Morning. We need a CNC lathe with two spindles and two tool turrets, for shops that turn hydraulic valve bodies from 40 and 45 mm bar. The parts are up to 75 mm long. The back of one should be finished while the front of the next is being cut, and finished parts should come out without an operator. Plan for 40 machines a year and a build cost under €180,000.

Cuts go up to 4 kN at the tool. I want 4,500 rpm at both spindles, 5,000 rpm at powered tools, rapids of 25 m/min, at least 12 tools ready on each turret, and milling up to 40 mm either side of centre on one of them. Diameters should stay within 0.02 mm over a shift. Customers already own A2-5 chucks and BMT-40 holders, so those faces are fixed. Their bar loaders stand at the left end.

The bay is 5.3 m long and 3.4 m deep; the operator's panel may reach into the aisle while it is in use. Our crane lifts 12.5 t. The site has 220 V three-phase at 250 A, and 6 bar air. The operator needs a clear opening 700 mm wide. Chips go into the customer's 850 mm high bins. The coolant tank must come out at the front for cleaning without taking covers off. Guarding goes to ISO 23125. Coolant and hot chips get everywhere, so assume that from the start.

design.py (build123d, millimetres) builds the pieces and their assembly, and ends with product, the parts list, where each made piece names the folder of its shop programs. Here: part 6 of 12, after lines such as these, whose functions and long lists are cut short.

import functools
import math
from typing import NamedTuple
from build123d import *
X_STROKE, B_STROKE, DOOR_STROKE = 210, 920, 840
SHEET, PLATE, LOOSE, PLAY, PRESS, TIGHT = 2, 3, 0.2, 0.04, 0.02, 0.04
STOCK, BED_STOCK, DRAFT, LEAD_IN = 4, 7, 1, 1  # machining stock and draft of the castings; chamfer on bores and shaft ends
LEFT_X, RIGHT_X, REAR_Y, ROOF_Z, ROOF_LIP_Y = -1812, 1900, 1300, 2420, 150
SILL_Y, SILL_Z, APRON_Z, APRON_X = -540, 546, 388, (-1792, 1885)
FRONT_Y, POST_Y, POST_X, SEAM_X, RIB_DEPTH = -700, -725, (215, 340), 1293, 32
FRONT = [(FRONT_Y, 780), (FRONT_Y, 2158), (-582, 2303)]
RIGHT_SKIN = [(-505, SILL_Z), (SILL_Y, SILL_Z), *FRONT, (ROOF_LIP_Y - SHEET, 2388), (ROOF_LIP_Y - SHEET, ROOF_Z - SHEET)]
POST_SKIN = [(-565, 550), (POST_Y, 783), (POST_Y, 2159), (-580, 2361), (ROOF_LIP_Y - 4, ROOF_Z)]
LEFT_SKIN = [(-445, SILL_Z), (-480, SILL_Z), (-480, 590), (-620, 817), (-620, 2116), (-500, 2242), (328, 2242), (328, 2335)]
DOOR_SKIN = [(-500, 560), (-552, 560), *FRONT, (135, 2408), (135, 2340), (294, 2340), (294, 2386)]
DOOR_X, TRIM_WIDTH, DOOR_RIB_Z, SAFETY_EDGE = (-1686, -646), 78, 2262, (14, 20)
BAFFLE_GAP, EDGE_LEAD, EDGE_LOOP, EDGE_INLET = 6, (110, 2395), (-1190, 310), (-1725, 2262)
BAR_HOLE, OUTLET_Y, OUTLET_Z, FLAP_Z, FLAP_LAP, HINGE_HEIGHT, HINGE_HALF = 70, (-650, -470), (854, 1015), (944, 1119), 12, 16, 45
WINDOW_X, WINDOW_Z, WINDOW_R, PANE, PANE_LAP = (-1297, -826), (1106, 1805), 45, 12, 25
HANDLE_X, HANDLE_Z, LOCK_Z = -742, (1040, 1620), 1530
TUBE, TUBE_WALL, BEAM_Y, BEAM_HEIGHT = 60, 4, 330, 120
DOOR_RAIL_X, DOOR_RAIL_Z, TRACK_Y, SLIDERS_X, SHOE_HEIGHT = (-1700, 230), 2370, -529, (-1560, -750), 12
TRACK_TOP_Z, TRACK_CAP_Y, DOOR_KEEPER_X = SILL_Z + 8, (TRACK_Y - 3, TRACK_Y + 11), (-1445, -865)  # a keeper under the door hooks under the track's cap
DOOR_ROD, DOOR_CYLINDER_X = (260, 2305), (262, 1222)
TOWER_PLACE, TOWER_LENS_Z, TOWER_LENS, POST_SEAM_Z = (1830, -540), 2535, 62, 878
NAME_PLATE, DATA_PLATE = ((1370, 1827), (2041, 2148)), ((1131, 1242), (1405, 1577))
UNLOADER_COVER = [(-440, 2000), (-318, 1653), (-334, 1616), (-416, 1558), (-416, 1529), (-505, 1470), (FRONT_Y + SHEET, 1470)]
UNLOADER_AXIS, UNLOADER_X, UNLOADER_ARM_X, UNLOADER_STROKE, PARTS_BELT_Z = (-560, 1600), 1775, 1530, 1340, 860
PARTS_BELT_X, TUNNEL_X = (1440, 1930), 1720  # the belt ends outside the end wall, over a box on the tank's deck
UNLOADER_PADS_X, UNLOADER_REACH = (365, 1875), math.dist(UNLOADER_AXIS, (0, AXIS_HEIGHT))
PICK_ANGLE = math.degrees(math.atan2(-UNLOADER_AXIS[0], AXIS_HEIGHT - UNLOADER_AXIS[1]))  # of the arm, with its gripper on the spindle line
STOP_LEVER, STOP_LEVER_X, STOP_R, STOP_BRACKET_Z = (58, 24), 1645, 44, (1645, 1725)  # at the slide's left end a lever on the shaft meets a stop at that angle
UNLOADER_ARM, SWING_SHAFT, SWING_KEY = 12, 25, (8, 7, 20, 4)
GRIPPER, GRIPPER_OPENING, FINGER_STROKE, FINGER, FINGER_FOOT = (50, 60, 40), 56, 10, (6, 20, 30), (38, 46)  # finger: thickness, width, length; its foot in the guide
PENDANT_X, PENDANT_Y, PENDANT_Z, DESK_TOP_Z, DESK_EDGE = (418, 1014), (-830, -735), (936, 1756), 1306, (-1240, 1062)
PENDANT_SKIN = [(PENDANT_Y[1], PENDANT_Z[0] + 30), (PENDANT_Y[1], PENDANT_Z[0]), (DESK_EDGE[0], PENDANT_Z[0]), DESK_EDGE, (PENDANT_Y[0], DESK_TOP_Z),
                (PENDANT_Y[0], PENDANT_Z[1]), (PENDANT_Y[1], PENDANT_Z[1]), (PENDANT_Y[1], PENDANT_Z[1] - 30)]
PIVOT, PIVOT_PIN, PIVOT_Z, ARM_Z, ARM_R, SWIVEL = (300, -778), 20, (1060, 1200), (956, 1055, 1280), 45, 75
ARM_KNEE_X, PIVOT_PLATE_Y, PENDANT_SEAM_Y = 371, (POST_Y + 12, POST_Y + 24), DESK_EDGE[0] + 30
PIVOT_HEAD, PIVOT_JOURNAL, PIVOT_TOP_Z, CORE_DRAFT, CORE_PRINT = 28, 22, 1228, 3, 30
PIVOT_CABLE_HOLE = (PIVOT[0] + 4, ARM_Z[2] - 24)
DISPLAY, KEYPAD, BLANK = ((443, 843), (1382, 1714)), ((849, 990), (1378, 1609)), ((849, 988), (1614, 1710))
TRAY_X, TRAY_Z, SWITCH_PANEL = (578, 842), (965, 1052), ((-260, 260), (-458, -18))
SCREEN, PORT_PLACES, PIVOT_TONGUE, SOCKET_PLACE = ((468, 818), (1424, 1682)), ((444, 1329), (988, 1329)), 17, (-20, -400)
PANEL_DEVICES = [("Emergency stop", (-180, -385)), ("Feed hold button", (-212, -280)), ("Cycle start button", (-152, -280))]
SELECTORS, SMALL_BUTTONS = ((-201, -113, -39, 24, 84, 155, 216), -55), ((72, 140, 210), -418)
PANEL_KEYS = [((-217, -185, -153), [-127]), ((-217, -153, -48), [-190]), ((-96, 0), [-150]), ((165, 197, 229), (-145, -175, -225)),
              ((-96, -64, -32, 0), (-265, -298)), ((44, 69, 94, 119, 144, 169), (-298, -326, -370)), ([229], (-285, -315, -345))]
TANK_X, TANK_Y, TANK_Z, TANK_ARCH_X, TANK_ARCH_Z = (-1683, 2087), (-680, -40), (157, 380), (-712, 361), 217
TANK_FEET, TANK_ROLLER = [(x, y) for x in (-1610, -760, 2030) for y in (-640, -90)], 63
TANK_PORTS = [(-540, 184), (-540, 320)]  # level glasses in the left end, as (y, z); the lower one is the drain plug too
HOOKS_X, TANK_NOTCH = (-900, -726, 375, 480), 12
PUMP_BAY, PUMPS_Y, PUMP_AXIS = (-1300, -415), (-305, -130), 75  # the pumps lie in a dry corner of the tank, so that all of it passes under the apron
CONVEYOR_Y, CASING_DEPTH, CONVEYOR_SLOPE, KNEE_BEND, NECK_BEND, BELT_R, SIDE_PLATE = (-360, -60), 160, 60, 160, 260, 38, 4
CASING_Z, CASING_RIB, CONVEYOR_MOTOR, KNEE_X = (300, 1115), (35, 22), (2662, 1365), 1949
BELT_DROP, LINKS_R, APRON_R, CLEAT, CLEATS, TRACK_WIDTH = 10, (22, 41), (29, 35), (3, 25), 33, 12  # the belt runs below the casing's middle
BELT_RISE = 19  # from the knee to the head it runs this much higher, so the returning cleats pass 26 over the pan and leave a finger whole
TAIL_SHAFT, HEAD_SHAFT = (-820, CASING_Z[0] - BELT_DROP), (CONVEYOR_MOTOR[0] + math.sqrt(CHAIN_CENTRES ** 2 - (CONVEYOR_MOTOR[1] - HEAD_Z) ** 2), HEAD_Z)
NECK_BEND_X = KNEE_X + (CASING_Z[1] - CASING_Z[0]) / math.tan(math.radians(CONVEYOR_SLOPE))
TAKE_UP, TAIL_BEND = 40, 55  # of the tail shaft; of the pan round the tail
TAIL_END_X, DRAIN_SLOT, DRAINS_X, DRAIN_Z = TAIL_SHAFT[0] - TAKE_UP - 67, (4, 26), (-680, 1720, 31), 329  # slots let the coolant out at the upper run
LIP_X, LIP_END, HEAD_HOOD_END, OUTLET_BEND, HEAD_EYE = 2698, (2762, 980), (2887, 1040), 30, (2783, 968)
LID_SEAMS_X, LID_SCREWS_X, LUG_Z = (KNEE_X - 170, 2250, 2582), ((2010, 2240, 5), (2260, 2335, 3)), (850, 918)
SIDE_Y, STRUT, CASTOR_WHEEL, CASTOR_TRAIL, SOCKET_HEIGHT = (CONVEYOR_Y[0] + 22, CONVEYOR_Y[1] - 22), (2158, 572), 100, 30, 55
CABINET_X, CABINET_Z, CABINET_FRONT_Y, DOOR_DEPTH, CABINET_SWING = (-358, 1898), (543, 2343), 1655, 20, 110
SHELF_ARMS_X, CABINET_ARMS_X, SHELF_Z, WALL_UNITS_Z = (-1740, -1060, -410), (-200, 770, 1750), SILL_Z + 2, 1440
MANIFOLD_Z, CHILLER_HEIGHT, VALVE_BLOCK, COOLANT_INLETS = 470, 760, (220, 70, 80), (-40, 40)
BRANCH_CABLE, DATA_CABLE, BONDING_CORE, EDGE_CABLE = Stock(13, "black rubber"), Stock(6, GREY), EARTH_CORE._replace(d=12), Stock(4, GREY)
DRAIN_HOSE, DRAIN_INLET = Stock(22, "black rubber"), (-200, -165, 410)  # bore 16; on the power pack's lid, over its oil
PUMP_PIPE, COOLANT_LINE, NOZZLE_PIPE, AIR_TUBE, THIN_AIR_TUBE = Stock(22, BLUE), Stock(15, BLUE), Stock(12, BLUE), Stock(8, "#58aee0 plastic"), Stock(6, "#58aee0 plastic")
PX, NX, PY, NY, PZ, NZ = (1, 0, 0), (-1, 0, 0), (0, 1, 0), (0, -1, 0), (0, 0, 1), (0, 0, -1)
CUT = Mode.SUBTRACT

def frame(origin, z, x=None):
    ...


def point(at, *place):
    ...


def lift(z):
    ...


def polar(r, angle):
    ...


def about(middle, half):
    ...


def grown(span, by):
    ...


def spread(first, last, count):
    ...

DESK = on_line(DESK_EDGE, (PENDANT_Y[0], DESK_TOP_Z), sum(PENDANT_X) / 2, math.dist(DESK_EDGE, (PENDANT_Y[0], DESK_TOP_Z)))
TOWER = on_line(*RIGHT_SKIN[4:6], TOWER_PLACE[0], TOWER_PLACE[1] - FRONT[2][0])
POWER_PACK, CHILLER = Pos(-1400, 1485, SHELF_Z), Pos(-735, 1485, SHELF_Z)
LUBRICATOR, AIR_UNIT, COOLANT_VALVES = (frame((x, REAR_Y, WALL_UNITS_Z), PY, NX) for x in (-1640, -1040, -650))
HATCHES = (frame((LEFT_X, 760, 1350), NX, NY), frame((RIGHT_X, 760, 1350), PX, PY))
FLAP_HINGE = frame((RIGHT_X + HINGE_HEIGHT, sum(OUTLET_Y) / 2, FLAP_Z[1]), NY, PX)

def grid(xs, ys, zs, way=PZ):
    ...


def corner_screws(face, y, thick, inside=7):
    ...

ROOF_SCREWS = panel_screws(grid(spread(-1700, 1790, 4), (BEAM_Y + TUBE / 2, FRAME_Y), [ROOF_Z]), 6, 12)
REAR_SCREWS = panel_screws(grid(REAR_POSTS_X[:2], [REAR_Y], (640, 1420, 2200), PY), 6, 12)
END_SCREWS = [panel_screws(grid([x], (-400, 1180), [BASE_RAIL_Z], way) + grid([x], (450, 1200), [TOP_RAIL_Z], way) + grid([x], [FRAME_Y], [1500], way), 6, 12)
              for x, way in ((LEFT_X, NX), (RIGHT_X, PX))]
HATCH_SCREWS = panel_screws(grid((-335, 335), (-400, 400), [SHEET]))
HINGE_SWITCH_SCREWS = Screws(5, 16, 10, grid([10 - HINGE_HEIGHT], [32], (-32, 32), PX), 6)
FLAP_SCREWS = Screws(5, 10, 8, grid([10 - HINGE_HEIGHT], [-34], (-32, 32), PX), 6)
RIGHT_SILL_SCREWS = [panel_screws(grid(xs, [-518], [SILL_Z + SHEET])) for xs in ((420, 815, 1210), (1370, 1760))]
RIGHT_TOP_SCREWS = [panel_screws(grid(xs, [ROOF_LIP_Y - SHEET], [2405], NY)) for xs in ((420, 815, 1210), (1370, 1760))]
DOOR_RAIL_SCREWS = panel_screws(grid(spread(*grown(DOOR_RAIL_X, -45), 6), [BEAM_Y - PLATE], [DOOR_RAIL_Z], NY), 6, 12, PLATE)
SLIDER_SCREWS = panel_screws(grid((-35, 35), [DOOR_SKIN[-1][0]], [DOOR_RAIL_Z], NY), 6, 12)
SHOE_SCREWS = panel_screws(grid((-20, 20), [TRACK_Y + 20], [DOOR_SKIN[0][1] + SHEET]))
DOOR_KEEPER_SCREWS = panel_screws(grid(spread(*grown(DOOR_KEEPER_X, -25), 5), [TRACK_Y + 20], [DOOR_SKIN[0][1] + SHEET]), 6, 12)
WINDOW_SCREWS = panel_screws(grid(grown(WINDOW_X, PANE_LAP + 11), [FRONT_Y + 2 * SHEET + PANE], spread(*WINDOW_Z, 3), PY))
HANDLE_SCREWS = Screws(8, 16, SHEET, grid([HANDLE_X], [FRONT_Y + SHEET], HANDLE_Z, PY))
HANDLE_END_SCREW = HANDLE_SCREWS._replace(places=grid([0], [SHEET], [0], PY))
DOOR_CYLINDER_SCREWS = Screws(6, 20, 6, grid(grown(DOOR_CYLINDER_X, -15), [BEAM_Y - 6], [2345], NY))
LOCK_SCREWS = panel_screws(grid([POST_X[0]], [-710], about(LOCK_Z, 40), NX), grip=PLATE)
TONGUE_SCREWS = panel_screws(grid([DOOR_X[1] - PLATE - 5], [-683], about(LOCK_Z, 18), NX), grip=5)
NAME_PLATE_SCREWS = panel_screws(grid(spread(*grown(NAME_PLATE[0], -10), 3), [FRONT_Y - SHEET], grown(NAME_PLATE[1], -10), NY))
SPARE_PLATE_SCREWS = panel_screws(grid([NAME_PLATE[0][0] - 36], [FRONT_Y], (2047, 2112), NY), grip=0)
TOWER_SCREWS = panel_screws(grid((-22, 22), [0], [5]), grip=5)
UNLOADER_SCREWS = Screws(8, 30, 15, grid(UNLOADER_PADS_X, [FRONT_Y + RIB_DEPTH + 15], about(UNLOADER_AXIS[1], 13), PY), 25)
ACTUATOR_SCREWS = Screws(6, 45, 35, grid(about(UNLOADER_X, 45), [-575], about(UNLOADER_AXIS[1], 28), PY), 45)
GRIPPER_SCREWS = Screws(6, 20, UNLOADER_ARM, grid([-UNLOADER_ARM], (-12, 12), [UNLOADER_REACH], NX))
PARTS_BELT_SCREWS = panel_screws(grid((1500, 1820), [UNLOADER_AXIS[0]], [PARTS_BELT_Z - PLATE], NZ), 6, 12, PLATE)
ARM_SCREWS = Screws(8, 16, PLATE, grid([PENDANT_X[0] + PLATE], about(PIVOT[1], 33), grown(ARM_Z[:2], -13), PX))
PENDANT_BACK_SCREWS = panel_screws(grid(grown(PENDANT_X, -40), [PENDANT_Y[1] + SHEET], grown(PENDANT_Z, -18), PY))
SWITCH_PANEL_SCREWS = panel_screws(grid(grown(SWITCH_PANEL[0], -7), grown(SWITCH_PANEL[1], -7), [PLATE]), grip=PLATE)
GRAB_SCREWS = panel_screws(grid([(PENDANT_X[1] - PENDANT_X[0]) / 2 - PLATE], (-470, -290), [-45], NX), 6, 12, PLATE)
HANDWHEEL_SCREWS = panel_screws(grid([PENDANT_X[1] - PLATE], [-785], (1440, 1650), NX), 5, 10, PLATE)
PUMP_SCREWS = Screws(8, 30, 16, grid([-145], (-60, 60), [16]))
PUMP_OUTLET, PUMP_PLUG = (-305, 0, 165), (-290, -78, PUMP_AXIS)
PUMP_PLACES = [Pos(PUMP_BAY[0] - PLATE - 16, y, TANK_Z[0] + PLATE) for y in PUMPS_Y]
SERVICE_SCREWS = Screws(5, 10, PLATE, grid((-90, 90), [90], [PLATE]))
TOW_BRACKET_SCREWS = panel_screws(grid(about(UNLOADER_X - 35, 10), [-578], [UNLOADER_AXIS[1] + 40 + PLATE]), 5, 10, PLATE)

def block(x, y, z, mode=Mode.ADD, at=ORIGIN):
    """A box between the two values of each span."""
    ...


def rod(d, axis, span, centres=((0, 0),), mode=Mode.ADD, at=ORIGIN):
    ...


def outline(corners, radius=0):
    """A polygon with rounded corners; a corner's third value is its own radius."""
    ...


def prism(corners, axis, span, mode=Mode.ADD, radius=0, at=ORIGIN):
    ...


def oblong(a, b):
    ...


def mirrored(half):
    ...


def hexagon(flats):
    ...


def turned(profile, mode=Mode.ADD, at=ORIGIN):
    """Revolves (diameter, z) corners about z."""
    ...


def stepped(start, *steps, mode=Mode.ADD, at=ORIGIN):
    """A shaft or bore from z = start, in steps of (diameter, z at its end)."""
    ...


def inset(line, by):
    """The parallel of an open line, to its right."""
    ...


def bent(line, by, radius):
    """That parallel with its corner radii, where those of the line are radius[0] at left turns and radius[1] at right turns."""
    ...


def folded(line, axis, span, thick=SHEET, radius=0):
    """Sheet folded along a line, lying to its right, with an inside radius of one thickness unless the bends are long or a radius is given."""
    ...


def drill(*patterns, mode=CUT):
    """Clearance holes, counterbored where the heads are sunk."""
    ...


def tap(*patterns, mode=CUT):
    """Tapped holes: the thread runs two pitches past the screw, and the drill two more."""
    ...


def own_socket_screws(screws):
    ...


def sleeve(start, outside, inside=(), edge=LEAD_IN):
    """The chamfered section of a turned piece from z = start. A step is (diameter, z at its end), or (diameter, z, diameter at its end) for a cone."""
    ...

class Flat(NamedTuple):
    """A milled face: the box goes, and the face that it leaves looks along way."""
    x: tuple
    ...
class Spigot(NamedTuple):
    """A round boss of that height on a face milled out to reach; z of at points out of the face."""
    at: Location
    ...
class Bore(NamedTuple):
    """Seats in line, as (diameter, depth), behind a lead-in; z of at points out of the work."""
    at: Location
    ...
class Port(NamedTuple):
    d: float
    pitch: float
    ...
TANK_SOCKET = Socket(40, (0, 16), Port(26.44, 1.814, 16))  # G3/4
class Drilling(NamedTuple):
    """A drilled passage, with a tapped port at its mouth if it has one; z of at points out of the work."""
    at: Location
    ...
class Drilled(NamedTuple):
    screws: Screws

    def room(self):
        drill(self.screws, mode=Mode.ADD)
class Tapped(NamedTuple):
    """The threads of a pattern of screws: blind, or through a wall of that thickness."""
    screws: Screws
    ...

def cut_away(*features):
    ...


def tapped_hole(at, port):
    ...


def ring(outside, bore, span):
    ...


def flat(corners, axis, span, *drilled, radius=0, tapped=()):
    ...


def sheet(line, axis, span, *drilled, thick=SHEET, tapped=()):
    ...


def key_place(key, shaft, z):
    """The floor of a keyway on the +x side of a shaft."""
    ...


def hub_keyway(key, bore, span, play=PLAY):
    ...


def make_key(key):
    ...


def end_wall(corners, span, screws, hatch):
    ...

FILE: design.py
def make_right_end_wall():
    span = (RIGHT_X - SHEET, RIGHT_X)
    with BuildPart() as wall:
        foot = [(CONVEYOR_Y[1] + 20, APRON_Z), (CONVEYOR_Y[1] + 20, APRON_Z + 16), (-490, APRON_Z + 16)]  # the chip conveyor rolls out under it with the tank
        end_wall([*foot, (-490, SILL_Z), *RIGHT_SKIN[1:6], (RIGHT_SKIN[6][0], ROOF_Z)], span, END_SCREWS[1], HATCHES[1])
        prism(oblong(OUTLET_Y, OUTLET_Z), "X", span, CUT, 10)  # the parts belt runs out through it
        rod(12.5, "X", (-HINGE_HEIGHT - SHEET, 0), [(HINGE_SWITCH_SCREWS.places[0].position.Y, 0)], CUT, FLAP_HINGE)
        tap(HINGE_SWITCH_SCREWS.at(FLAP_HINGE))
    return wall.part


def make_outlet_flap():
    """It hangs over the parts belt, and a part pushes it aside. While it is lifted, only the unloader is stopped."""
    foot = FLAP_Z[0] - FLAP_Z[1]
    return sheet([(10, foot), (-HINGE_HEIGHT, foot), (-HINGE_HEIGHT, -FLAP_LAP)], "Z", about(0, (OUTLET_Y[1] - OUTLET_Y[0]) / 2 + FLAP_LAP), tapped=[FLAP_SCREWS])


def make_outlet_tunnel():
    """It roofs the parts belt inside the end wall, so that a hand gets no further than the unloader's drop."""
    (front, back), low, high = grown(OUTLET_Y, SHEET), PARTS_BELT_Z + 45, OUTLET_Z[1] + SHEET
    return sheet([(front, low), (front, high), (back, high), (back, low)], "X", (TUNNEL_X, RIGHT_X - SHEET))


def make_hinge_switch():
    with BuildPart() as leaf:
        block((-HINGE_HEIGHT, 0), (0, HINGE_HALF), about(0, HINGE_HALF))
        rod(16, "Z", about(0, HINGE_HALF))
        block((-HINGE_HEIGHT, 8), (-8, 9), (-20, 20), CUT)
        rod(8, "Z", (-20, 20))
        drill(HINGE_SWITCH_SCREWS)
        own_socket_screws(HINGE_SWITCH_SCREWS)
    return leaf.part


def make_hinge_switch_wing():
    knuckle = about(0, 20 - PLAY)
    with BuildPart() as wing:
        block((SHEET - HINGE_HEIGHT, 0), (-HINGE_HALF, -9), about(0, HINGE_HALF))
        block((-8, 0), (-9, 0), knuckle)
        rod(16, "Z", knuckle)
        rod(8 + 2 * PLAY, "Z", knuckle, mode=CUT)
        drill(FLAP_SCREWS)
        own_socket_screws(FLAP_SCREWS)
    return wing.part


def make_service_hatch():
    with BuildPart() as hatch:
        prism(oblong((-350, 350), (-500, 500)), "Z", (0, SHEET), radius=10)
        block((-60, 60), (-3, 3), (0, SHEET), CUT, grid((-150, 0, 150), spread(280, 400, 7), [0]))
        drill(HATCH_SCREWS)
    return hatch.part


def make_roof():
    return sheet([(ROOF_LIP_Y, 2390), (ROOF_LIP_Y, ROOF_Z), (REAR_Y, ROOF_Z), (REAR_Y, CABINET_Z[1] + 1)], "X", grown((LEFT_X, RIGHT_X), -SHEET), ROOF_SCREWS, tapped=RIGHT_TOP_SCREWS)


def make_rear_panel():
    span = (REAR_Y - SHEET, REAR_Y)
    with BuildPart() as panel:
        prism(oblong((LEFT_X + SHEET, CABINET_X[0] - 2), (SHELF_Z + 2, CABINET_Z[1])), "Y", span)
        entry_opening("Pipe entry")
        rod(DRAIN_HOSE.d + 4, "Y", span, [tuple(point(POWER_PACK, *DRAIN_INLET)[::2])], CUT)
        rod(PUMP_PIPE.d + 4, "Z", (-SHEET, 0), [(x, 0) for x in COOLANT_INLETS], CUT, COOLANT_VALVES)
        drill(REAR_SCREWS)
        tap(SERVICE_SCREWS.at(LUBRICATOR, AIR_UNIT, COOLANT_VALVES))
    return panel.part


def rib(skin, floor, back, depth=RIB_DEPTH):
    """A flat rib inside a front skin, from its floor to its back edge."""
    outer, inner = inset(skin, SHEET), inset([(SILL_Y, SILL_Z), *FRONT], depth)
    at_z = lambda a, b, z: (a[0] + (b[0] - a[0]) * (z - a[1]) / (b[1] - a[1]), z)
    top = (back, outer[-2][1] + (outer[-1][1] - outer[-2][1]) * (back - outer[-2][0]) / (outer[-1][0] - outer[-2][0]))
    prism([at_z(*outer[:2], floor), *outer[1:-1], top, (back, DOOR_RIB_Z), at_z(*inner[2:], DOOR_RIB_Z), inner[2], inner[1], at_z(*inner[:2], floor)], "X", (0, PLATE), radius=3)


def make_panel_rib():
    with BuildPart() as piece:
        rib(RIGHT_SKIN[1:6], SILL_Z + SHEET, ROOF_LIP_Y - 8)
    return piece.part


def make_front_panel():
    return sheet(RIGHT_SKIN, "X", (POST_X[1], SEAM_X - 2), RIGHT_SILL_SCREWS[0], RIGHT_TOP_SCREWS[0], tapped=[corner_screws(DATA_PLATE, FRONT_Y, 1)])


def make_corner_panel():
    with BuildPart() as panel:
        folded(RIGHT_SKIN, "X", (SEAM_X + 2, RIGHT_X - SHEET))
        rod(18, "Z", (-SHEET - 1, 1), mode=CUT, at=TOWER)  # for the tower's cable
        drill(RIGHT_SILL_SCREWS[1], RIGHT_TOP_SCREWS[1])
        tap(NAME_PLATE_SCREWS, SPARE_PLATE_SCREWS, TOWER_SCREWS.at(TOWER))
    return panel.part


def make_name_plate():
    return flat(oblong(*NAME_PLATE), "Y", (FRONT_Y - SHEET, FRONT_Y), NAME_PLATE_SCREWS, radius=4)


def make_data_plate():
    return flat(oblong(*DATA_PLATE), "Y", (FRONT_Y - 1, FRONT_Y), corner_screws(DATA_PLATE, FRONT_Y, 1), radius=3)


def make_door_post():
    with BuildPart() as post:
        folded([(POST_Y, POST_SEAM_Z + 1), *POST_SKIN[2:]], "X", POST_X)
        block((245, POST_X[1] - 8), about(POST_Y, 5), (ARM_Z[0] - 6, ARM_Z[2] + 7), CUT)
    return post.part


def make_post_foot():
    return sheet([*POST_SKIN[:2], (POST_Y, POST_SEAM_Z - 1)], "X", POST_X)


def make_post_rib():
    with BuildPart() as piece:
        rib(POST_SKIN, SILL_Z + 6, ROOF_LIP_Y - 8)
        block((0, PLATE), (-688, -678), about(LOCK_Z, 10), CUT)
        drill(LOCK_SCREWS.at(Pos(-POST_X[0], 0)))
    return piece.part


def make_door_jamb():
    return sheet(inset([(FRONT_Y, 810), FRONT[1], (-630, 2244)], RIB_DEPTH), "X", (POST_X[0] - 16, POST_X[1]))


def make_door_switch():
    with BuildPart() as switch:
        block((POST_X[0] + PLATE, POST_X[0] + 45), (-718, -672), about(LOCK_Z, 55))
        block((POST_X[0], POST_X[0] + 35), (-686, -680), about(LOCK_Z, 9), CUT)
        tap(LOCK_SCREWS)
    return switch.part


def make_switch_tongue():
    inner = DOOR_X[1] - PLATE
    with BuildPart() as tongue:
        block((inner - TONGUE_SCREWS.grip, inner), (-691, -675), about(LOCK_Z, 26))
        block((inner, inner + SAFETY_EDGE[1] + 28), (-684.5, -681.5), about(LOCK_Z, 7))
        drill(TONGUE_SCREWS)
    return tongue.part


# ================================================================ sliding door
def make_door():
    with BuildPart() as door:
        folded(DOOR_SKIN, "X", DOOR_X)
        prism(oblong(WINDOW_X, WINDOW_Z), "Y", about(FRONT_Y, 5), CUT, WINDOW_R)
        drill(HANDLE_SCREWS, DOOR_KEEPER_SCREWS, *[screws.at(Pos(x, 0)) for screws in (SLIDER_SCREWS, SHOE_SCREWS) for x in SLIDERS_X])
    return door.part


def make_door_trim():
    with BuildPart() as trim:
        prism([*bent(DOOR_SKIN[1:6], -SHEET, (SHEET, 2 * SHEET)), *reversed(bent(DOOR_SKIN[1:6], 0, (SHEET, 2 * SHEET)))], "X", (DOOR_X[0], DOOR_X[0] + TRIM_WIDTH))
    return trim.part


def make_door_rib():
    with BuildPart() as piece:
        rib(DOOR_SKIN[1:6], DOOR_SKIN[0][1] + SHEET, DOOR_SKIN[5][0] - 6, RIB_DEPTH - 3)
        block((0, PLATE), (-686, -680), about(LOCK_Z, 9), CUT)
        rod(EDGE_CABLE.d + 1.5, "X", (0, PLATE), [EDGE_LEAD], CUT)
        tap(TONGUE_SCREWS.at(Pos(PLATE - DOOR_X[1], 0)))
    return piece.part


def make_door_baffle():
    """It fills the door's left end up to the left panel, and laps behind the headstock wall's front edge when the door is shut."""
    floor, shelf, back = DOOR_SKIN[0][1] + SHEET, DOOR_SKIN[6][1] - SHEET, DOOR_SKIN[7][0]
    outer, inner = inset(DOOR_SKIN, SHEET)[1:7], inset(LEFT_SKIN, -BAFFLE_GAP)[2:6]
    return flat([*outer, (back, shelf), (back, inner[-1][1]), *reversed(inner), (inner[0][0], floor)], "X", (DOOR_X[0], DOOR_X[0] + PLATE), radius=4)


def make_safety_edge():
    """It is the door's leading edge: pressed anywhere, it has the door run back."""
    return sheet(DOOR_SKIN[1:6], "X", (DOOR_X[1], DOOR_X[1] + SAFETY_EDGE[1]), thick=SAFETY_EDGE[0])


def window_ring(inside, span):
    prism(oblong(grown(WINDOW_X, PANE_LAP + 21), grown(WINDOW_Z, PANE_LAP + 21)), "Y", span, radius=10)
    prism(oblong(grown(WINDOW_X, inside), grown(WINDOW_Z, inside)), "Y", span, CUT, WINDOW_R)


WINDOW_THREADS = Tapped(WINDOW_SCREWS, PANE)


def make_window_frame():
    with BuildPart() as piece:
        window_ring(PANE_LAP + 1, (FRONT_Y + SHEET, FRONT_Y + SHEET + PANE))
        cut_away(WINDOW_THREADS)
    return piece.part

def make_window_clamp():
    with BuildPart() as piece:
        window_ring(0, (FRONT_Y + SHEET + PANE, FRONT_Y + 2 * SHEET + PANE))
        drill(WINDOW_SCREWS)
    return piece.part


def make_window():
    return flat(oblong(grown(WINDOW_X, PANE_LAP), grown(WINDOW_Z, PANE_LAP)), "Y", (FRONT_Y + SHEET, FRONT_Y + SHEET + PANE), radius=WINDOW_R)


def make_handle_bar():
    return ring(28, 24, grown(HANDLE_Z, -25))


def make_handle_end():
    """The lower one, about its screw."""
    with BuildPart() as end:
        prism([(0, -16, 0), (-40, -20, 12), (-66, 5, 8), (-66, 25, 0), (-34, 25, 0), (-24, 14, 0), (0, 14, 0)], "X", (-15, 15))
        tap(HANDLE_END_SCREW)
    return end.part


def make_door_rail():
    with BuildPart() as rail:
        block(DOOR_RAIL_X, (BEAM_Y - 26, BEAM_Y), about(DOOR_RAIL_Z, 18))
        block(grown(DOOR_RAIL_X, -5), (BEAM_Y - 24, BEAM_Y - PLATE), about(DOOR_RAIL_Z, 15), CUT)
        block(grown(DOOR_RAIL_X, -5), (BEAM_Y - 26, BEAM_Y - 24), about(DOOR_RAIL_Z, 9), CUT)
        drill(DOOR_RAIL_SCREWS)
    return rail.part


def make_door_slider():
    with BuildPart() as slider:
        block((-55, 55), (DOOR_SKIN[-1][0] + SHEET, BEAM_Y - 20), about(DOOR_RAIL_Z, 8))
        rod(30 - 2 * PLAY, "Y", (BEAM_Y - 23, BEAM_Y - 9), [(x, DOOR_RAIL_Z) for x in (-55, 0, 55)])
        tap(SLIDER_SCREWS)
    return slider.part


SHOE_CUTS = [Flat((-30, 30), grown(TRACK_CAP_Y, 0.25), (SILL_Z, TRACK_TOP_Z + PLATE + 0.5), NZ), Tapped(SHOE_SCREWS, SHOE_HEIGHT)]
DOOR_KEEPER_CUTS = [Flat(DOOR_KEEPER_X, (TRACK_CAP_Y[0], TRACK_CAP_Y[1] + 1), (TRACK_TOP_Z - 1, DOOR_SKIN[0][1]), PZ), Tapped(DOOR_KEEPER_SCREWS, SHOE_HEIGHT)]


def make_door_shoe():
    top = DOOR_SKIN[0][1]
    with BuildPart() as shoe:
        block((-30, 30), (TRACK_Y - 11, TRACK_Y + 29), (top - SHOE_HEIGHT, top))
        cut_away(*SHOE_CUTS)
    return shoe.part


def make_door_keeper():
    """It runs 1 clear of the track. When the door is struck from inside, its lip lies 10 deep under the cap and bears on the track."""
    top = DOOR_SKIN[0][1]
    with BuildPart() as keeper:
        block(DOOR_KEEPER_X, (TRACK_Y + 1, TRACK_Y + 29), (top - SHOE_HEIGHT, top))
        cut_away(*DOOR_KEEPER_CUTS)
    return keeper.part


COUPLER_THREAD = tapped_hole(frame((DOOR_X[1] - PLATE, *DOOR_ROD), PX), Port(16, 1.5, 12))


def make_door_bracket():
    with BuildPart() as bracket:
        prism(oblong((40, DOOR_ROD[0] + 25), about(DOOR_ROD[1], 28)), "X", (DOOR_X[1] - PLATE - 8, DOOR_X[1] - PLATE), radius=6)
        cut_away(COUPLER_THREAD)
    return bracket.part


def make_rod_coupler():
    with BuildPart() as coupler:
        stepped(-12, (16, 0), (38, 34))
        prism(hexagon(24), "Z", (34, 48))
        rod(16, "Z", (26, 48), mode=CUT)
    return coupler.part


def make_door_cylinder():
    start, end = DOOR_CYLINDER_X
    with BuildPart() as barrel:
        prism(oblong(about(DOOR_ROD[0], 27), about(DOOR_ROD[1], 27)), "X", DOOR_CYLINDER_X, radius=6)
        for x in grown(DOOR_CYLINDER_X, -15):
            prism([(DOOR_ROD[0], 2299), (BEAM_Y, 2299), (BEAM_Y, 2354), (BEAM_Y - 6, 2354), (BEAM_Y - 6, 2311), (DOOR_ROD[0], 2311)], "X", about(x, 15))
        rod(40, "X", (start + 35, start + 65 + DOOR_STROKE), [DOOR_ROD], CUT)
        rod(16 + 2 * PLAY, "X", (start, start + 35), [DOOR_ROD], CUT)
        drill(DOOR_CYLINDER_SCREWS)
    return barrel.part


def make_door_cylinder_rod():
    piston = DOOR_CYLINDER_X[0] + 35
    with BuildPart() as piece:
        rod(16, "X", (DOOR_X[1] + 26, piston), [DOOR_ROD])
        rod(40 - 2 * PLAY, "X", (piston, piston + 30), [DOOR_ROD])
    return piece.part


# ================================================================ signal tower
def make_tower_body():
    with BuildPart() as body:
        prism(oblong((-30, 30), (-22, 22)), "Z", (0, 5), radius=6, at=TOWER)
        block((-14, 14), (-14, 14), (4, 28), at=TOWER)
        rod(56, "Y", about(TOWER_PLACE[1], 16), [(TOWER_PLACE[0], 2359)])
        stepped(2384, (30, 2394), (60, TOWER_LENS_Z), at=Pos(*TOWER_PLACE))
        rod(30, "Y", about(TOWER_PLACE[1], 16), [(TOWER_PLACE[0], 2359)], CUT)
        drill(TOWER_SCREWS.at(TOWER))
    return body.part


def make_tower_lens():
    with BuildPart() as lens:
        rod(60, "Z", (0, TOWER_LENS))
        chamfer(lens.edges().filter_by(GeomType.CIRCLE), 2)
    return lens.part


# ================================================================ parts unloader
def make_unloader_cover():
    return sheet(UNLOADER_COVER, "X", (POST_X[1] + PLATE + SHEET, SEAM_X - 8))


def make_unloader_cheek():
    slot = (UNLOADER_AXIS[0] + 45, UNLOADER_AXIS[1] - 68)
    return flat([*UNLOADER_COVER, (FRONT_Y + SHEET, slot[1]), slot, (slot[0], UNLOADER_COVER[0][1])], "X", (POST_X[1] + PLATE, POST_X[1] + PLATE + SHEET))


def make_unloader_pad():
    return flat(oblong(about(UNLOADER_PADS_X[0], 18), about(UNLOADER_AXIS[1], 30)), "Y", (FRONT_Y + SHEET, FRONT_Y + RIB_DEPTH), tapped=[UNLOADER_SCREWS])


def make_unloader_cylinder():
    return flat(oblong((FRONT_Y + RIB_DEPTH, FRONT_Y + RIB_DEPTH + 40), about(UNLOADER_AXIS[1], 25)), "X", grown(UNLOADER_PADS_X, 15), UNLOADER_SCREWS, radius=3)


def make_unloader_carriage():
    face = FRONT_Y + RIB_DEPTH + 40
    with BuildPart() as carriage:
        block(about(UNLOADER_X, 60), (face - 20, face + 18), about(UNLOADER_AXIS[1], 40))
        block(about(UNLOADER_X, 60), (face - 20, face + PLAY), about(UNLOADER_AXIS[1], 25 + PLAY), CUT)
        tap(ACTUATOR_SCREWS)
    return carriage.part


def make_swing_actuator():
    with BuildPart() as case:
        prism(oblong((-610, -530), about(UNLOADER_AXIS[1], 40)), "X", about(UNLOADER_X, 58), radius=4)
        rod(SWING_SHAFT + TIGHT + 2 * PLAY, "X", (UNLOADER_X - 58, UNLOADER_X + 30), [UNLOADER_AXIS], CUT)
        drill(ACTUATOR_SCREWS)
        tap(TOW_BRACKET_SCREWS)
    return case.part


def make_swing_shaft():
    """The flank of its stop lever lies level when the arm is at the spindle line."""
    length, half = STOP_LEVER
    with BuildPart() as shaft:
        rod(SWING_SHAFT + TIGHT, "X", (UNLOADER_ARM_X - UNLOADER_ARM, UNLOADER_X + 30 - PLAY), [UNLOADER_AXIS])
        add(frame((UNLOADER_ARM_X, *UNLOADER_AXIS), PX, PY) * key_place(SWING_KEY, SWING_SHAFT, -1) * make_key(SWING_KEY))
        prism(oblong((-length, half), about(0, half)), "X", (-UNLOADER_ARM, 0), radius=8, at=Pos(STOP_LEVER_X, *UNLOADER_AXIS) * Rot(PICK_ANGLE, 0, 0))
    return shaft.part


ABSORBER_PLACE = Pos(STOP_LEVER_X - UNLOADER_ARM / 2 - UNLOADER_STROKE, UNLOADER_AXIS[0] - STOP_R, UNLOADER_AXIS[1] + STOP_LEVER[1])
ABSORBER_THREAD = tapped_hole(ABSORBER_PLACE * lift(STOP_BRACKET_Z[0] + 6 - ABSORBER_PLACE.position.Z), Port(12, 1, 8))
UNLOADER_ARM_CUTS = [Bore(frame((0, 0, 0), PX), [(SWING_SHAFT, UNLOADER_ARM + 1)], 0), Drilled(GRIPPER_SCREWS), hub_keyway(SWING_KEY, SWING_SHAFT, (-UNLOADER_ARM, 0))._replace(axis="X")]


def make_unloader_arm():
    with BuildPart() as arm:
        prism(mirrored([(30, -30), (22, UNLOADER_REACH + 25)]), "X", (-UNLOADER_ARM, 0), radius=15)
        cut_away(*UNLOADER_ARM_CUTS)
    return arm.part


def make_stop_bracket():
    face, (low, high) = FRONT_Y + RIB_DEPTH + SHEET, STOP_BRACKET_Z
    with BuildPart() as bracket:
        folded([(ABSORBER_PLACE.position.Y + 11, low), (face, low), (face, high)], "X", (POST_X[1] - 80, POST_X[1]), 6)
        cut_away(ABSORBER_THREAD)
    return bracket.part


def make_shock_absorber():
    """Its threaded body is the stop: it is screwed to the arm's angle and locked with its nut."""
    seat = STOP_BRACKET_Z[0] + 6 - ABSORBER_PLACE.position.Z
    with BuildPart() as absorber:
        rod(12, "Z", (0, 70))
        prism(hexagon(17), "Z", (seat, seat + 5))
    return absorber.part


def make_part_gripper():
    """Both fingers run in a T-slot that is shut at its ends."""
    length, width, height = GRIPPER
    slot = about(0, width / 2 - 3 + PLAY)
    with BuildPart() as gripper:
        block((0, length), about(0, width / 2), about(UNLOADER_REACH, height / 2))
        block(grown(FINGER_FOOT, PLAY), slot, about(UNLOADER_REACH, FINGER[1] / 2 + 4 + PLAY), CUT)
        block((FINGER_FOOT[1], length), slot, about(UNLOADER_REACH, FINGER[1] / 2 - 3 + PLAY), CUT)
        tap(GRIPPER_SCREWS)
    return gripper.part


def make_gripper_finger():
    """Open, about the gripper's axis. Its rack lies beside the other finger's; the pinion between them is left out."""
    (thick, width, length), face, end = FINGER, GRIPPER[0] + 0.5, GRIPPER[1] / 2 - 3
    inner, foot, rack = GRIPPER_OPENING / 2, (FINGER_STROKE, end), FINGER_STROKE + 2
    with BuildPart() as finger:
        block(FINGER_FOOT, foot, about(0, width / 2 + 4))
        block(grown(FINGER_FOOT, -0.5), (foot[0] - rack, foot[0]), (0.2, 6))
        block(FINGER_FOOT, (foot[0], foot[0] + rack + 0.5), (-6.5, 0.2), CUT)  # room for the other's rack
        block((FINGER_FOOT[1], face), foot, about(0, width / 2 - 3))
        prism([(face, foot[0]), (face + thick, foot[0]), (face + thick, inner), (face + length, inner), (face + length, inner + thick), (face, inner + thick)], "Z", about(0, width / 2))
    return finger.part


def make_parts_belt_bracket():
    return sheet([(FRONT_Y + SHEET, 800), (FRONT_Y + SHEET, PARTS_BELT_Z), (UNLOADER_AXIS[0] + 80, PARTS_BELT_Z)], "X", (1450, 1870), PARTS_BELT_SCREWS, thick=PLATE)


def make_parts_conveyor():
    with BuildPart() as belt:
        prism(oblong(PARTS_BELT_X, (PARTS_BELT_Z, PARTS_BELT_Z + 80)), "Y", about(UNLOADER_AXIS[0], 80), radius=25)
        block(PARTS_BELT_X, about(UNLOADER_AXIS[0], 72), (PARTS_BELT_Z + 60, PARTS_BELT_Z + 80), CUT)
        tap(PARTS_BELT_SCREWS)
    return belt.part


# ================================================================ control station
def make_pivot_bracket():
    with BuildPart() as bracket:
        block(grown(POST_X, -PLATE), PIVOT_PLATE_Y, grown((ARM_Z[0], ARM_Z[2]), 15))
        rod(30, "Y", PIVOT_PLATE_Y, [PIVOT_CABLE_HOLE], CUT)
    return bracket.part


TONGUE_OUTLINE = [(PIVOT[0] + x, y, r) for x, y, r in mirrored([(PIVOT_TONGUE, PIVOT[1] - PIVOT_TONGUE, PIVOT_TONGUE - 1), (PIVOT_TONGUE, PIVOT_PLATE_Y[0], 0)])]
TONGUE_BOSS = Spigot(frame((*PIVOT, PIVOT_Z[0]), NZ), 26, 6.2, 190)  # it keeps the arm down
TONGUE_Z = (PIVOT_Z[0] - TONGUE_BOSS.height, PIVOT_Z[1])
TONGUE_BORE = Bore(Pos(*PIVOT, TONGUE_Z[1]), [(PIVOT_PIN, TONGUE_Z[1] - TONGUE_Z[0] + 1)], 0)
PIVOT_PIN_SECTION = sleeve(ARM_Z[0] - 4, [(PIVOT_HEAD, ARM_Z[0] - 0.2), (PIVOT_JOURNAL - PLAY, TONGUE_Z[0]), (PIVOT_PIN + TIGHT, PIVOT_Z[1]), (PIVOT_PIN - PLAY, PIVOT_TOP_Z - 3),
                                          (PIVOT_PIN - PLAY, PIVOT_TOP_Z + 0.6, PIVOT_PIN - 2), (PIVOT_PIN - 2, PIVOT_TOP_Z + 3.6, PIVOT_PIN - 12)])


def make_pivot_tongue():
    with BuildPart() as tongue:
        prism(TONGUE_OUTLINE, "Z", TONGUE_Z)
        cut_away(TONGUE_BOSS, TONGUE_BORE)
    return tongue.part


def make_pivot_pin():
    """It is pressed into the tongue, and the arm stands on its cone."""
    with BuildPart() as pin:
        turned(PIVOT_PIN_SECTION)
    return pin.part


def drafted(corners, radius, depths, draft=DRAFT, mode=Mode.ADD):
    """An outline on the pendant arm's parting plane, drawn to the front and to the back."""
    with BuildPart(mode=Mode.PRIVATE) as body:
        for way, depth in zip((NY, PY), depths):
            extrude(Plane.XZ.offset(-PIVOT[1]) * outline(corners, radius), depth, way, taper=draft)
        front, *_, back = body.faces().sort_by(Axis.Y)
        fillet(front.edges() + back.edges(), 2.5)
    add(body.part, mode=mode)


def pendant_arm_blank():
    left, right, foot = PIVOT[0] - ARM_R, PENDANT_X[0] + STOCK, ARM_Z[0] - STOCK
    with BuildPart() as blank:
        drafted([(left, foot), (right, foot), (right, ARM_Z[1]), (ARM_KNEE_X, ARM_Z[1], 5), (ARM_KNEE_X, ARM_Z[2]), (left, ARM_Z[2], 35)], 4, (ARM_R, ARM_R))
        prism([(left, PIVOT[1] - ARM_R, 25), (right + 1, PIVOT[1] - ARM_R), (right + 1, PIVOT[1] + ARM_R), (left, PIVOT[1] + ARM_R, ARM_R)], "Z", grown(ARM_Z[::2], 10), Mode.INTERSECT)
    return blank.part


def hinge_core():
    """The room for the tongue, whose two walls stop the swing"""
    half = PIVOT_TONGUE + ARM_R * math.tan(math.radians(CORE_DRAFT))
    far = tuple(Vector(-PIVOT_TONGUE, 90).rotate(Axis.Z, SWIVEL))[:2]
    with BuildPart() as core:
        prism([(half + 1, 0), (half + 1, 90), (far[0], 90), far, polar(PIVOT_TONGUE, 180 + SWIVEL)], "Z", grown(PIVOT_Z, 10), at=Pos(*PIVOT))
        rod(2 * half + 3, "Z", grown(PIVOT_Z, 10), [PIVOT])
        drafted(oblong((PIVOT[0] - ARM_R - CORE_PRINT, PIVOT[0] + half), grown(PIVOT_Z, 8)), 7, (30, ARM_R + CORE_PRINT), CORE_DRAFT, Mode.INTERSECT)
    return core.part


def cable_core():
    """The way for the cables, from the arm's back to the control box"""
    (left, right), (low, high), top = (ARM_KNEE_X - 44, ARM_KNEE_X - 8), about(sum(ARM_Z[:2]) / 2, 24), ARM_Z[2] - 12
    heel, end = PIVOT[0] - 25, PENDANT_X[0] + CORE_PRINT
    with BuildPart() as core:
        drafted([(heel, low), (end, low), (end, high), (right, high), (right, top), (heel + 10, top), (heel + 10, top - 24), (left, top - 24), (left, high), (heel, high)], 10, (28, 28), CORE_DRAFT)
        drafted(oblong(about(PIVOT_CABLE_HOLE[0], 18), (top - 23, top - 1)), 8, (10, ARM_R + CORE_PRINT), CORE_DRAFT)
    return core.part


ARM_FOOT = frame((*PIVOT, ARM_Z[0]), NZ)
ARM_CUTS = [Flat((PIVOT[0] - 50, PENDANT_X[0] + 10), about(PIVOT[1], 50), (ARM_Z[0] - 10, ARM_Z[0]), NZ), Flat((PENDANT_X[0], PENDANT_X[0] + 10), about(PIVOT[1], 50), grown(ARM_Z[:2], 10), PX),
            Tapped(ARM_SCREWS), Drilling(ARM_FOOT, PIVOT_JOURNAL, PIVOT_Z[0] - ARM_Z[0]), Drilling(ARM_FOOT, PIVOT_PIN, PIVOT_TOP_Z - ARM_Z[0])]


def make_pendant_arm():
    with BuildPart() as arm:
        add(pendant_arm_blank())
        add([hinge_core(), cable_core()], mode=CUT)
        cut_away(*ARM_CUTS)
    return arm.part


def make_pendant_shell():
    face = PENDANT_Y[0]
    with BuildPart() as shell:
        folded([(PENDANT_SEAM_Y, PENDANT_Z[0]), *PENDANT_SKIN[2:]], "X", grown(PENDANT_X, -PLATE))
        for x, z in (DISPLAY, KEYPAD, BLANK):
            block(grown(x, -14), about(face, 3), grown(z, -14), CUT)
        block(*[grown(span, -14) for span in SWITCH_PANEL], (-3, 1), CUT, DESK)
        block(TRAY_X, about(DESK_EDGE[0], 3), grown(TRAY_Z, -SHEET), CUT)
        tap(corner_screws(DISPLAY, face, 10), corner_screws(KEYPAD, face, 10), corner_screws(BLANK, face, SHEET), SWITCH_PANEL_SCREWS.at(DESK), PENDANT_BACK_SCREWS)
        rod(22, "Y", about(face, 3), PORT_PLACES, CUT)
    return shell.part


def make_pendant_floor():
    return sheet([*PENDANT_SKIN[:2], (PENDANT_SEAM_Y, PENDANT_Z[0])], "X", grown(PENDANT_X, -PLATE), tapped=[PENDANT_BACK_SCREWS])


def make_pendant_left_side():
    span = (PENDANT_X[0], PENDANT_X[0] + PLATE)
    with BuildPart() as side:
        prism(PENDANT_SKIN[1:-1], "X", span, radius=4)
        rod(40, "X", span, [(PIVOT[1], sum(ARM_Z[:2]) / 2)], CUT)
        drill(ARM_SCREWS)
    return side.part


def make_pendant_right_side():
    return flat(PENDANT_SKIN[1:-1], "X", (PENDANT_X[1] - PLATE, PENDANT_X[1]), GRAB_SCREWS.at(DESK), HANDWHEEL_SCREWS, radius=4)


def make_pendant_back():
    return flat(oblong(grown(PENDANT_X, -PLATE), grown(PENDANT_Z, -6)), "Y", (PENDANT_Y[1], PENDANT_Y[1] + SHEET), PENDANT_BACK_SCREWS, radius=4)


def tray_section():
    mouth = DESK_EDGE[0] + SHEET
    return [(mouth, TRAY_Z[1]), (mouth + 40, TRAY_Z[1]), (mouth + 40, TRAY_Z[0]), (mouth, TRAY_Z[0])]


def make_pendant_tray():
    return sheet(tray_section(), "X", TRAY_X)


def make_tray_end():
    return flat(tray_section(), "X", (0, SHEET))


def make_blanking_plate():
    return flat(oblong(*BLANK), "Y", (PENDANT_Y[0] - SHEET, PENDANT_Y[0]), corner_screws(BLANK, PENDANT_Y[0], SHEET), radius=3)


def panel_unit(face, depth):
    """A unit with a bezel 10 proud of the pendant's face."""
    prism(oblong(*face), "Y", (PENDANT_Y[0] - 10, PENDANT_Y[0]), radius=5)
    block(grown(face[0], -15), (PENDANT_Y[0], PENDANT_Y[0] + depth), grown(face[1], -15))
    drill(corner_screws(face, PENDANT_Y[0], 10))


def make_display():
    """Screen and keyboard in one unit, with a groove between their bezels."""
    with BuildPart() as display:
        panel_unit(DISPLAY, 60)
        panel_unit(KEYPAD, 30)
        block((DISPLAY[0][1], KEYPAD[0][0]), (PENDANT_Y[0] - 5, PENDANT_Y[0]), (DISPLAY[1][0] + 5, KEYPAD[1][1] - 5))
        block(SCREEN[0], (PENDANT_Y[0] - 10, PENDANT_Y[0] - 8), SCREEN[1], CUT)
        add(make_keypad_keys(), mode=CUT)
    return display.part


@functools.cache
def make_keypad_keys():
    face = PENDANT_Y[0]
    with BuildPart() as keys:
        block(grown(KEYPAD[0], -10), (face - 6, face - 4), grown(KEYPAD[1], -24))
        block((-7.5, 7.5), (face - 12, face - 6), (-6, 6), at=[Pos(x, 0, z) for x in spread(867, 972, 6) for z in (*spread(1575, 1485, 6), *spread(1462, 1426, 3))])
    return keys.part


@functools.cache
def make_panel_keys():
    with BuildPart() as keys:
        block((-242, 242), (-384, -40), (-34, -32))
        rod(26, "Z", (-34, -32), [place for _, place in PANEL_DEVICES], CUT)
        block((-10.5, 10.5), (-11, 11), (-32, 8), at=[place for xs, ys in PANEL_KEYS for place in grid(xs, ys, [0])])
        block((-4, 4), (-4, 4), (-32, 5), at=grid(spread(36, 120, 5), spread(-125, -225, 5), [0]))  # signal lamps
        selectors = grid(SELECTORS[0], [SELECTORS[1]], [0])
        stepped(-32, (12, -18), at=selectors)
        add([place * make_panel_device((36, 9), (28, 22)) for place in selectors])
        block((-3, 3), (-17, 17), (9, 25), at=selectors)
    return keys.part


def make_switch_panel():
    with BuildPart() as panel:
        prism(oblong(*SWITCH_PANEL), "Z", (0, PLATE), radius=5)
        block(*[grown(span, -15) for span in SWITCH_PANEL], (-38, 0))
        add([Pos(x, SMALL_BUTTONS[1]) * make_panel_device((26, 8), (20, 18)) for x in SMALL_BUTTONS[0]])
        add(Pos(*SOCKET_PLACE) * make_panel_device((28, 16), (20, 34)))  # the handwheel's connector
        add(make_panel_keys(), mode=CUT)
        rod(22, "Z", (-38, PLATE), [place for _, place in PANEL_DEVICES], CUT)
        drill(SWITCH_PANEL_SCREWS)
    return panel.part


def make_panel_device(*steps):
    """A 22 device, on the switch panel's face."""
    with BuildPart() as device:
        stepped(-18, (22, PLATE), *steps)
        fillet(device.edges().sort_by(Axis.Z)[-1], 3)
    return device.part


@functools.cache
@functools.cache
def make_data_port():
    with BuildPart() as port:
        prism(oblong((-18, 18), (-15, 15)), "Z", (0, 10), radius=3)
        rod(22, "Z", (-20, 0))
    return port.part


def make_grab_bar():
    centre = [(0, -PLATE - 48)]
    with BuildPart() as handle:
        rod(24, "X", (-40, 240), centre, at=GRAB_SCREWS.places[0])
        for place in GRAB_SCREWS.places:
            stepped(-PLATE - 44, (18, -PLATE), at=place)
            rod(30, "X", (-14, 14), centre, at=place)
        tap(GRAB_SCREWS)
    return handle.part


def make_handwheel_unit():
    side = PENDANT_X[1]
    with BuildPart() as unit:
        prism(oblong((-825, -745), (1406, 1683)), "X", (side, side + 14), radius=10)
        prism(oblong((-822, -748), (1410, 1560)), "X", (side + 14, side + 28), radius=10)
        rod(60, "X", (side + 28, side + 46), [(-785, 1452)])
        rod(18, "X", (side + 28, side + 42), [(y, 1520) for y in (-803, -767)])
        tap(HANDWHEEL_SCREWS)
    return unit.part


def make_pedal_guard():
    with BuildPart() as guard:
        prism(mirrored([(66, 0, 0), (62, 145, 28)]), "Y", (0, 230))
        prism(mirrored([(60, 10, 0), (56, 139, 23)]), "Y", (0, 224), CUT)
        prism([(-1, 20), (45, 150), (-1, 150)], "X", (-70, 70), CUT)
    return guard.part


def make_pedal():
    with BuildPart() as pedal:
        prism([(20, 38, 3), (20, 55, 5), (150, 62), (150, 98), (60, 98), (60, 110), (200, 110), (200, 10), (110, 10)], "X", (-42, 42))
    return pedal.part


# ================================================================ coolant tank
def tank_section():
    (left, right), (floor, rim), (a, b) = TANK_X, TANK_Z, TANK_ARCH_X
    return [(right, rim), (right, floor), (b, floor), (b, TANK_ARCH_Z), (a, TANK_ARCH_Z), (a, floor), (left, floor), (left, rim)]


def make_tank_floor():
    with BuildPart() as floor:
        folded(tank_section(), "Y", grown(TANK_Y, -PLATE), PLATE)
        block(about(TANK_X[1], 5), grown(CONVEYOR_Y, 5), (TANK_Z[1] - TANK_NOTCH, TANK_Z[1]), CUT)
        rod(28, "X", about(TANK_X[0], 5), TANK_PORTS, CUT)
        prism(oblong((PUMP_BAY[1] + 15, TANK_Y[1] - 25), (TANK_Z[0] + 25, TANK_Z[1] - 20)), "X", about(TANK_X[0], 5), CUT, 15)  # air, hoses and plugs for the pumps
        rod(20, "Z", about(TANK_Z[0], 5), [(TANK_X[0] + 40, sum(PUMPS_Y) / 2)], CUT)  # the dry bay's drain
        drill(PUMP_SCREWS.at(*PUMP_PLACES)._replace(grip=PUMP_SCREWS.grip + PLATE))
    return floor.part


def make_tank_wall():
    return flat(bent(tank_section(), 0, (PLATE, 2 * PLATE)), "Y", (0, PLATE))


def make_tank_deck():
    edge, span = CONVEYOR_Y[0] - 15, (TANK_Z[1] - 15, TANK_Z[1] - 15 + PLATE)
    with BuildPart() as deck:
        prism(oblong((PUMP_BAY[0] + 10, TANK_X[1] - PLATE), (TANK_Y[0] + PLATE, edge)), "Z", span)
        prism(oblong((TAIL_SHAFT[0] - TAKE_UP - 20, TAIL_SHAFT[0] + 20), about(edge, 35)), "Z", span, CUT, 10)  # lets the tail shaft by
    return deck.part


def make_tank_screen():
    with BuildPart() as screen:
        block((0, SHEET), grown(TANK_Y, -PLATE), (TANK_Z[0] + PLATE, TANK_Z[1] - 15))
        block((0, SHEET), (-1, 1), (TANK_Z[0] + 30, TANK_Z[1] - 45), CUT, [Pos(0, y) for y in spread(*grown(TANK_Y, -40), 36)])
    return screen.part


def make_pump_bay():
    (x, y), floor = PUMP_BAY, TANK_Z[0] + PLATE
    with BuildPart() as wall:
        folded([(x, TANK_Y[1] - PLATE), (x, y), (TANK_X[0] + PLATE, y)], "Z", (floor, TANK_Z[1]), PLATE)
        rod(28, "X", about(x, 5), [(along, floor + PUMP_AXIS) for along in PUMPS_Y], CUT)
        prism([(TANK_X[0], floor), (TANK_X[0] + 3 * PLATE, floor), (TANK_X[0], floor + 3 * PLATE)], "Y", about(y, 5), CUT)  # it clears the floor's bend, and the weld fills it
    return wall.part


def make_coolant_pump():
    """Its suction union is at x = 0; its delivery pipe runs over the motor to a quick coupling."""
    along, (end, _, top) = frame((0, 0, PUMP_AXIS), NX), PUMP_OUTLET
    with BuildPart() as pump:
        stepped(-12, (TANK_SOCKET.port.d, 0), (40, 30), (126, 125), (90, 165), (124, 320), (110, 345), at=along)
        block((-200, -90), (-72, 72), (0, PUMP_SCREWS.grip))
        block((-200, -90), (-30, 30), (0, PUMP_AXIS - 20))
        block((PUMP_PLUG[0], -210), (-95, -50), about(PUMP_AXIS, 35))  # terminal box
        block((-118, -82), (-19, 19), (PUMP_AXIS + 20, top + 19))
        stepped(110, (27, -end - 45), (36, -end), at=frame((0, 0, top), NX))
        drill(PUMP_SCREWS)
    return pump.part


def make_tank_roller():
    seat = TANK_Z[0] - SOCKET_HEIGHT
    with BuildPart() as roller:
        rod(20, "Z", (TANK_ROLLER + 8, TANK_Z[0] - 13))
        prism(hexagon(30), "Z", (seat - 16, seat))  # its lock nut
        prism([(-32, TANK_ROLLER + 9), (32, TANK_ROLLER + 9), (14, 18, 8), (-14, 18, 8)], "X", (-24, 24))
        block((-20, 20), (-40, 40), (0, TANK_ROLLER + 4), CUT)
        rod(10, "X", (-28, 28), [(0, TANK_ROLLER / 2)])
        rod(TANK_ROLLER, "X", (-18, 18), [(0, TANK_ROLLER / 2)])  # its wheel is one piece with it
    return roller.part


def make_tank_hook():
    face = TANK_Y[0]
    return sheet([(face, 204), (face - 26, 204), (face - 26, 298), (face, 298)], "X", (-11, 11), thick=PLATE)


def make_sight_glass():
    with BuildPart() as plug:
        stepped(-12, (TANK_SOCKET.port.d, 0), (36, 3))
        prism(hexagon(30), "Z", (3, 11))
        rod(20, "Z", (-12, 8), mode=CUT)
    return plug.part


# ================================================================ chip conveyor
def casing_line(by, start, end, rise=0):
    """A parallel of the casing's middle, between two values of x; by is positive under it. From the knee on, rise lifts it toward the lid."""
    (low, high), slope = CASING_Z, math.radians(CONVEYOR_SLOPE)
    knee, neck = KNEE_X - rise / math.sin(slope), NECK_BEND_X - rise * math.tan(slope / 2)
    places = [start, *[x for x in (knee, neck) if start < x < end], end]
    return bent([(x, min(max(low + (x - knee) * math.tan(slope), low), high + rise)) for x in places], by, (KNEE_BEND, NECK_BEND + rise))


def casing_band(upper, lower, start, end, rise=0):
    return [*casing_line(lower, start, end, rise), *reversed(casing_line(upper, start, end, rise))]


def belt_band(upper, lower, start, end):
    """As a band of the casing, but measured from the middle between the belt's two runs."""
    return casing_band(BELT_DROP + upper, BELT_DROP + lower, start, end, BELT_RISE)


def pan_line(by):
    """The pan's inner face, or a parallel outside it: down behind the tail, along the floor, and out in a lip under the head."""
    half = CASING_DEPTH / 2 - PLATE
    floor = casing_line(half, TAIL_END_X, LIP_X)
    radii = (0, TAIL_BEND + by, floor[1][2] + by, floor[2][2] - by, OUTLET_BEND - by, 0)
    return [(*corner, radius) for corner, radius in zip(inset([(TAIL_END_X, CASING_Z[0] + half), *floor, LIP_END], by), radii)]


def head_hood_line(by):
    """The hood's inner face, or a parallel outside it."""
    top = CASING_Z[1] + CASING_DEPTH / 2 - PLATE
    return bent([(LID_SEAMS_X[2], top), (HEAD_HOOD_END[0], top), HEAD_HOOD_END], -by, (OUTLET_BEND, OUTLET_BEND))
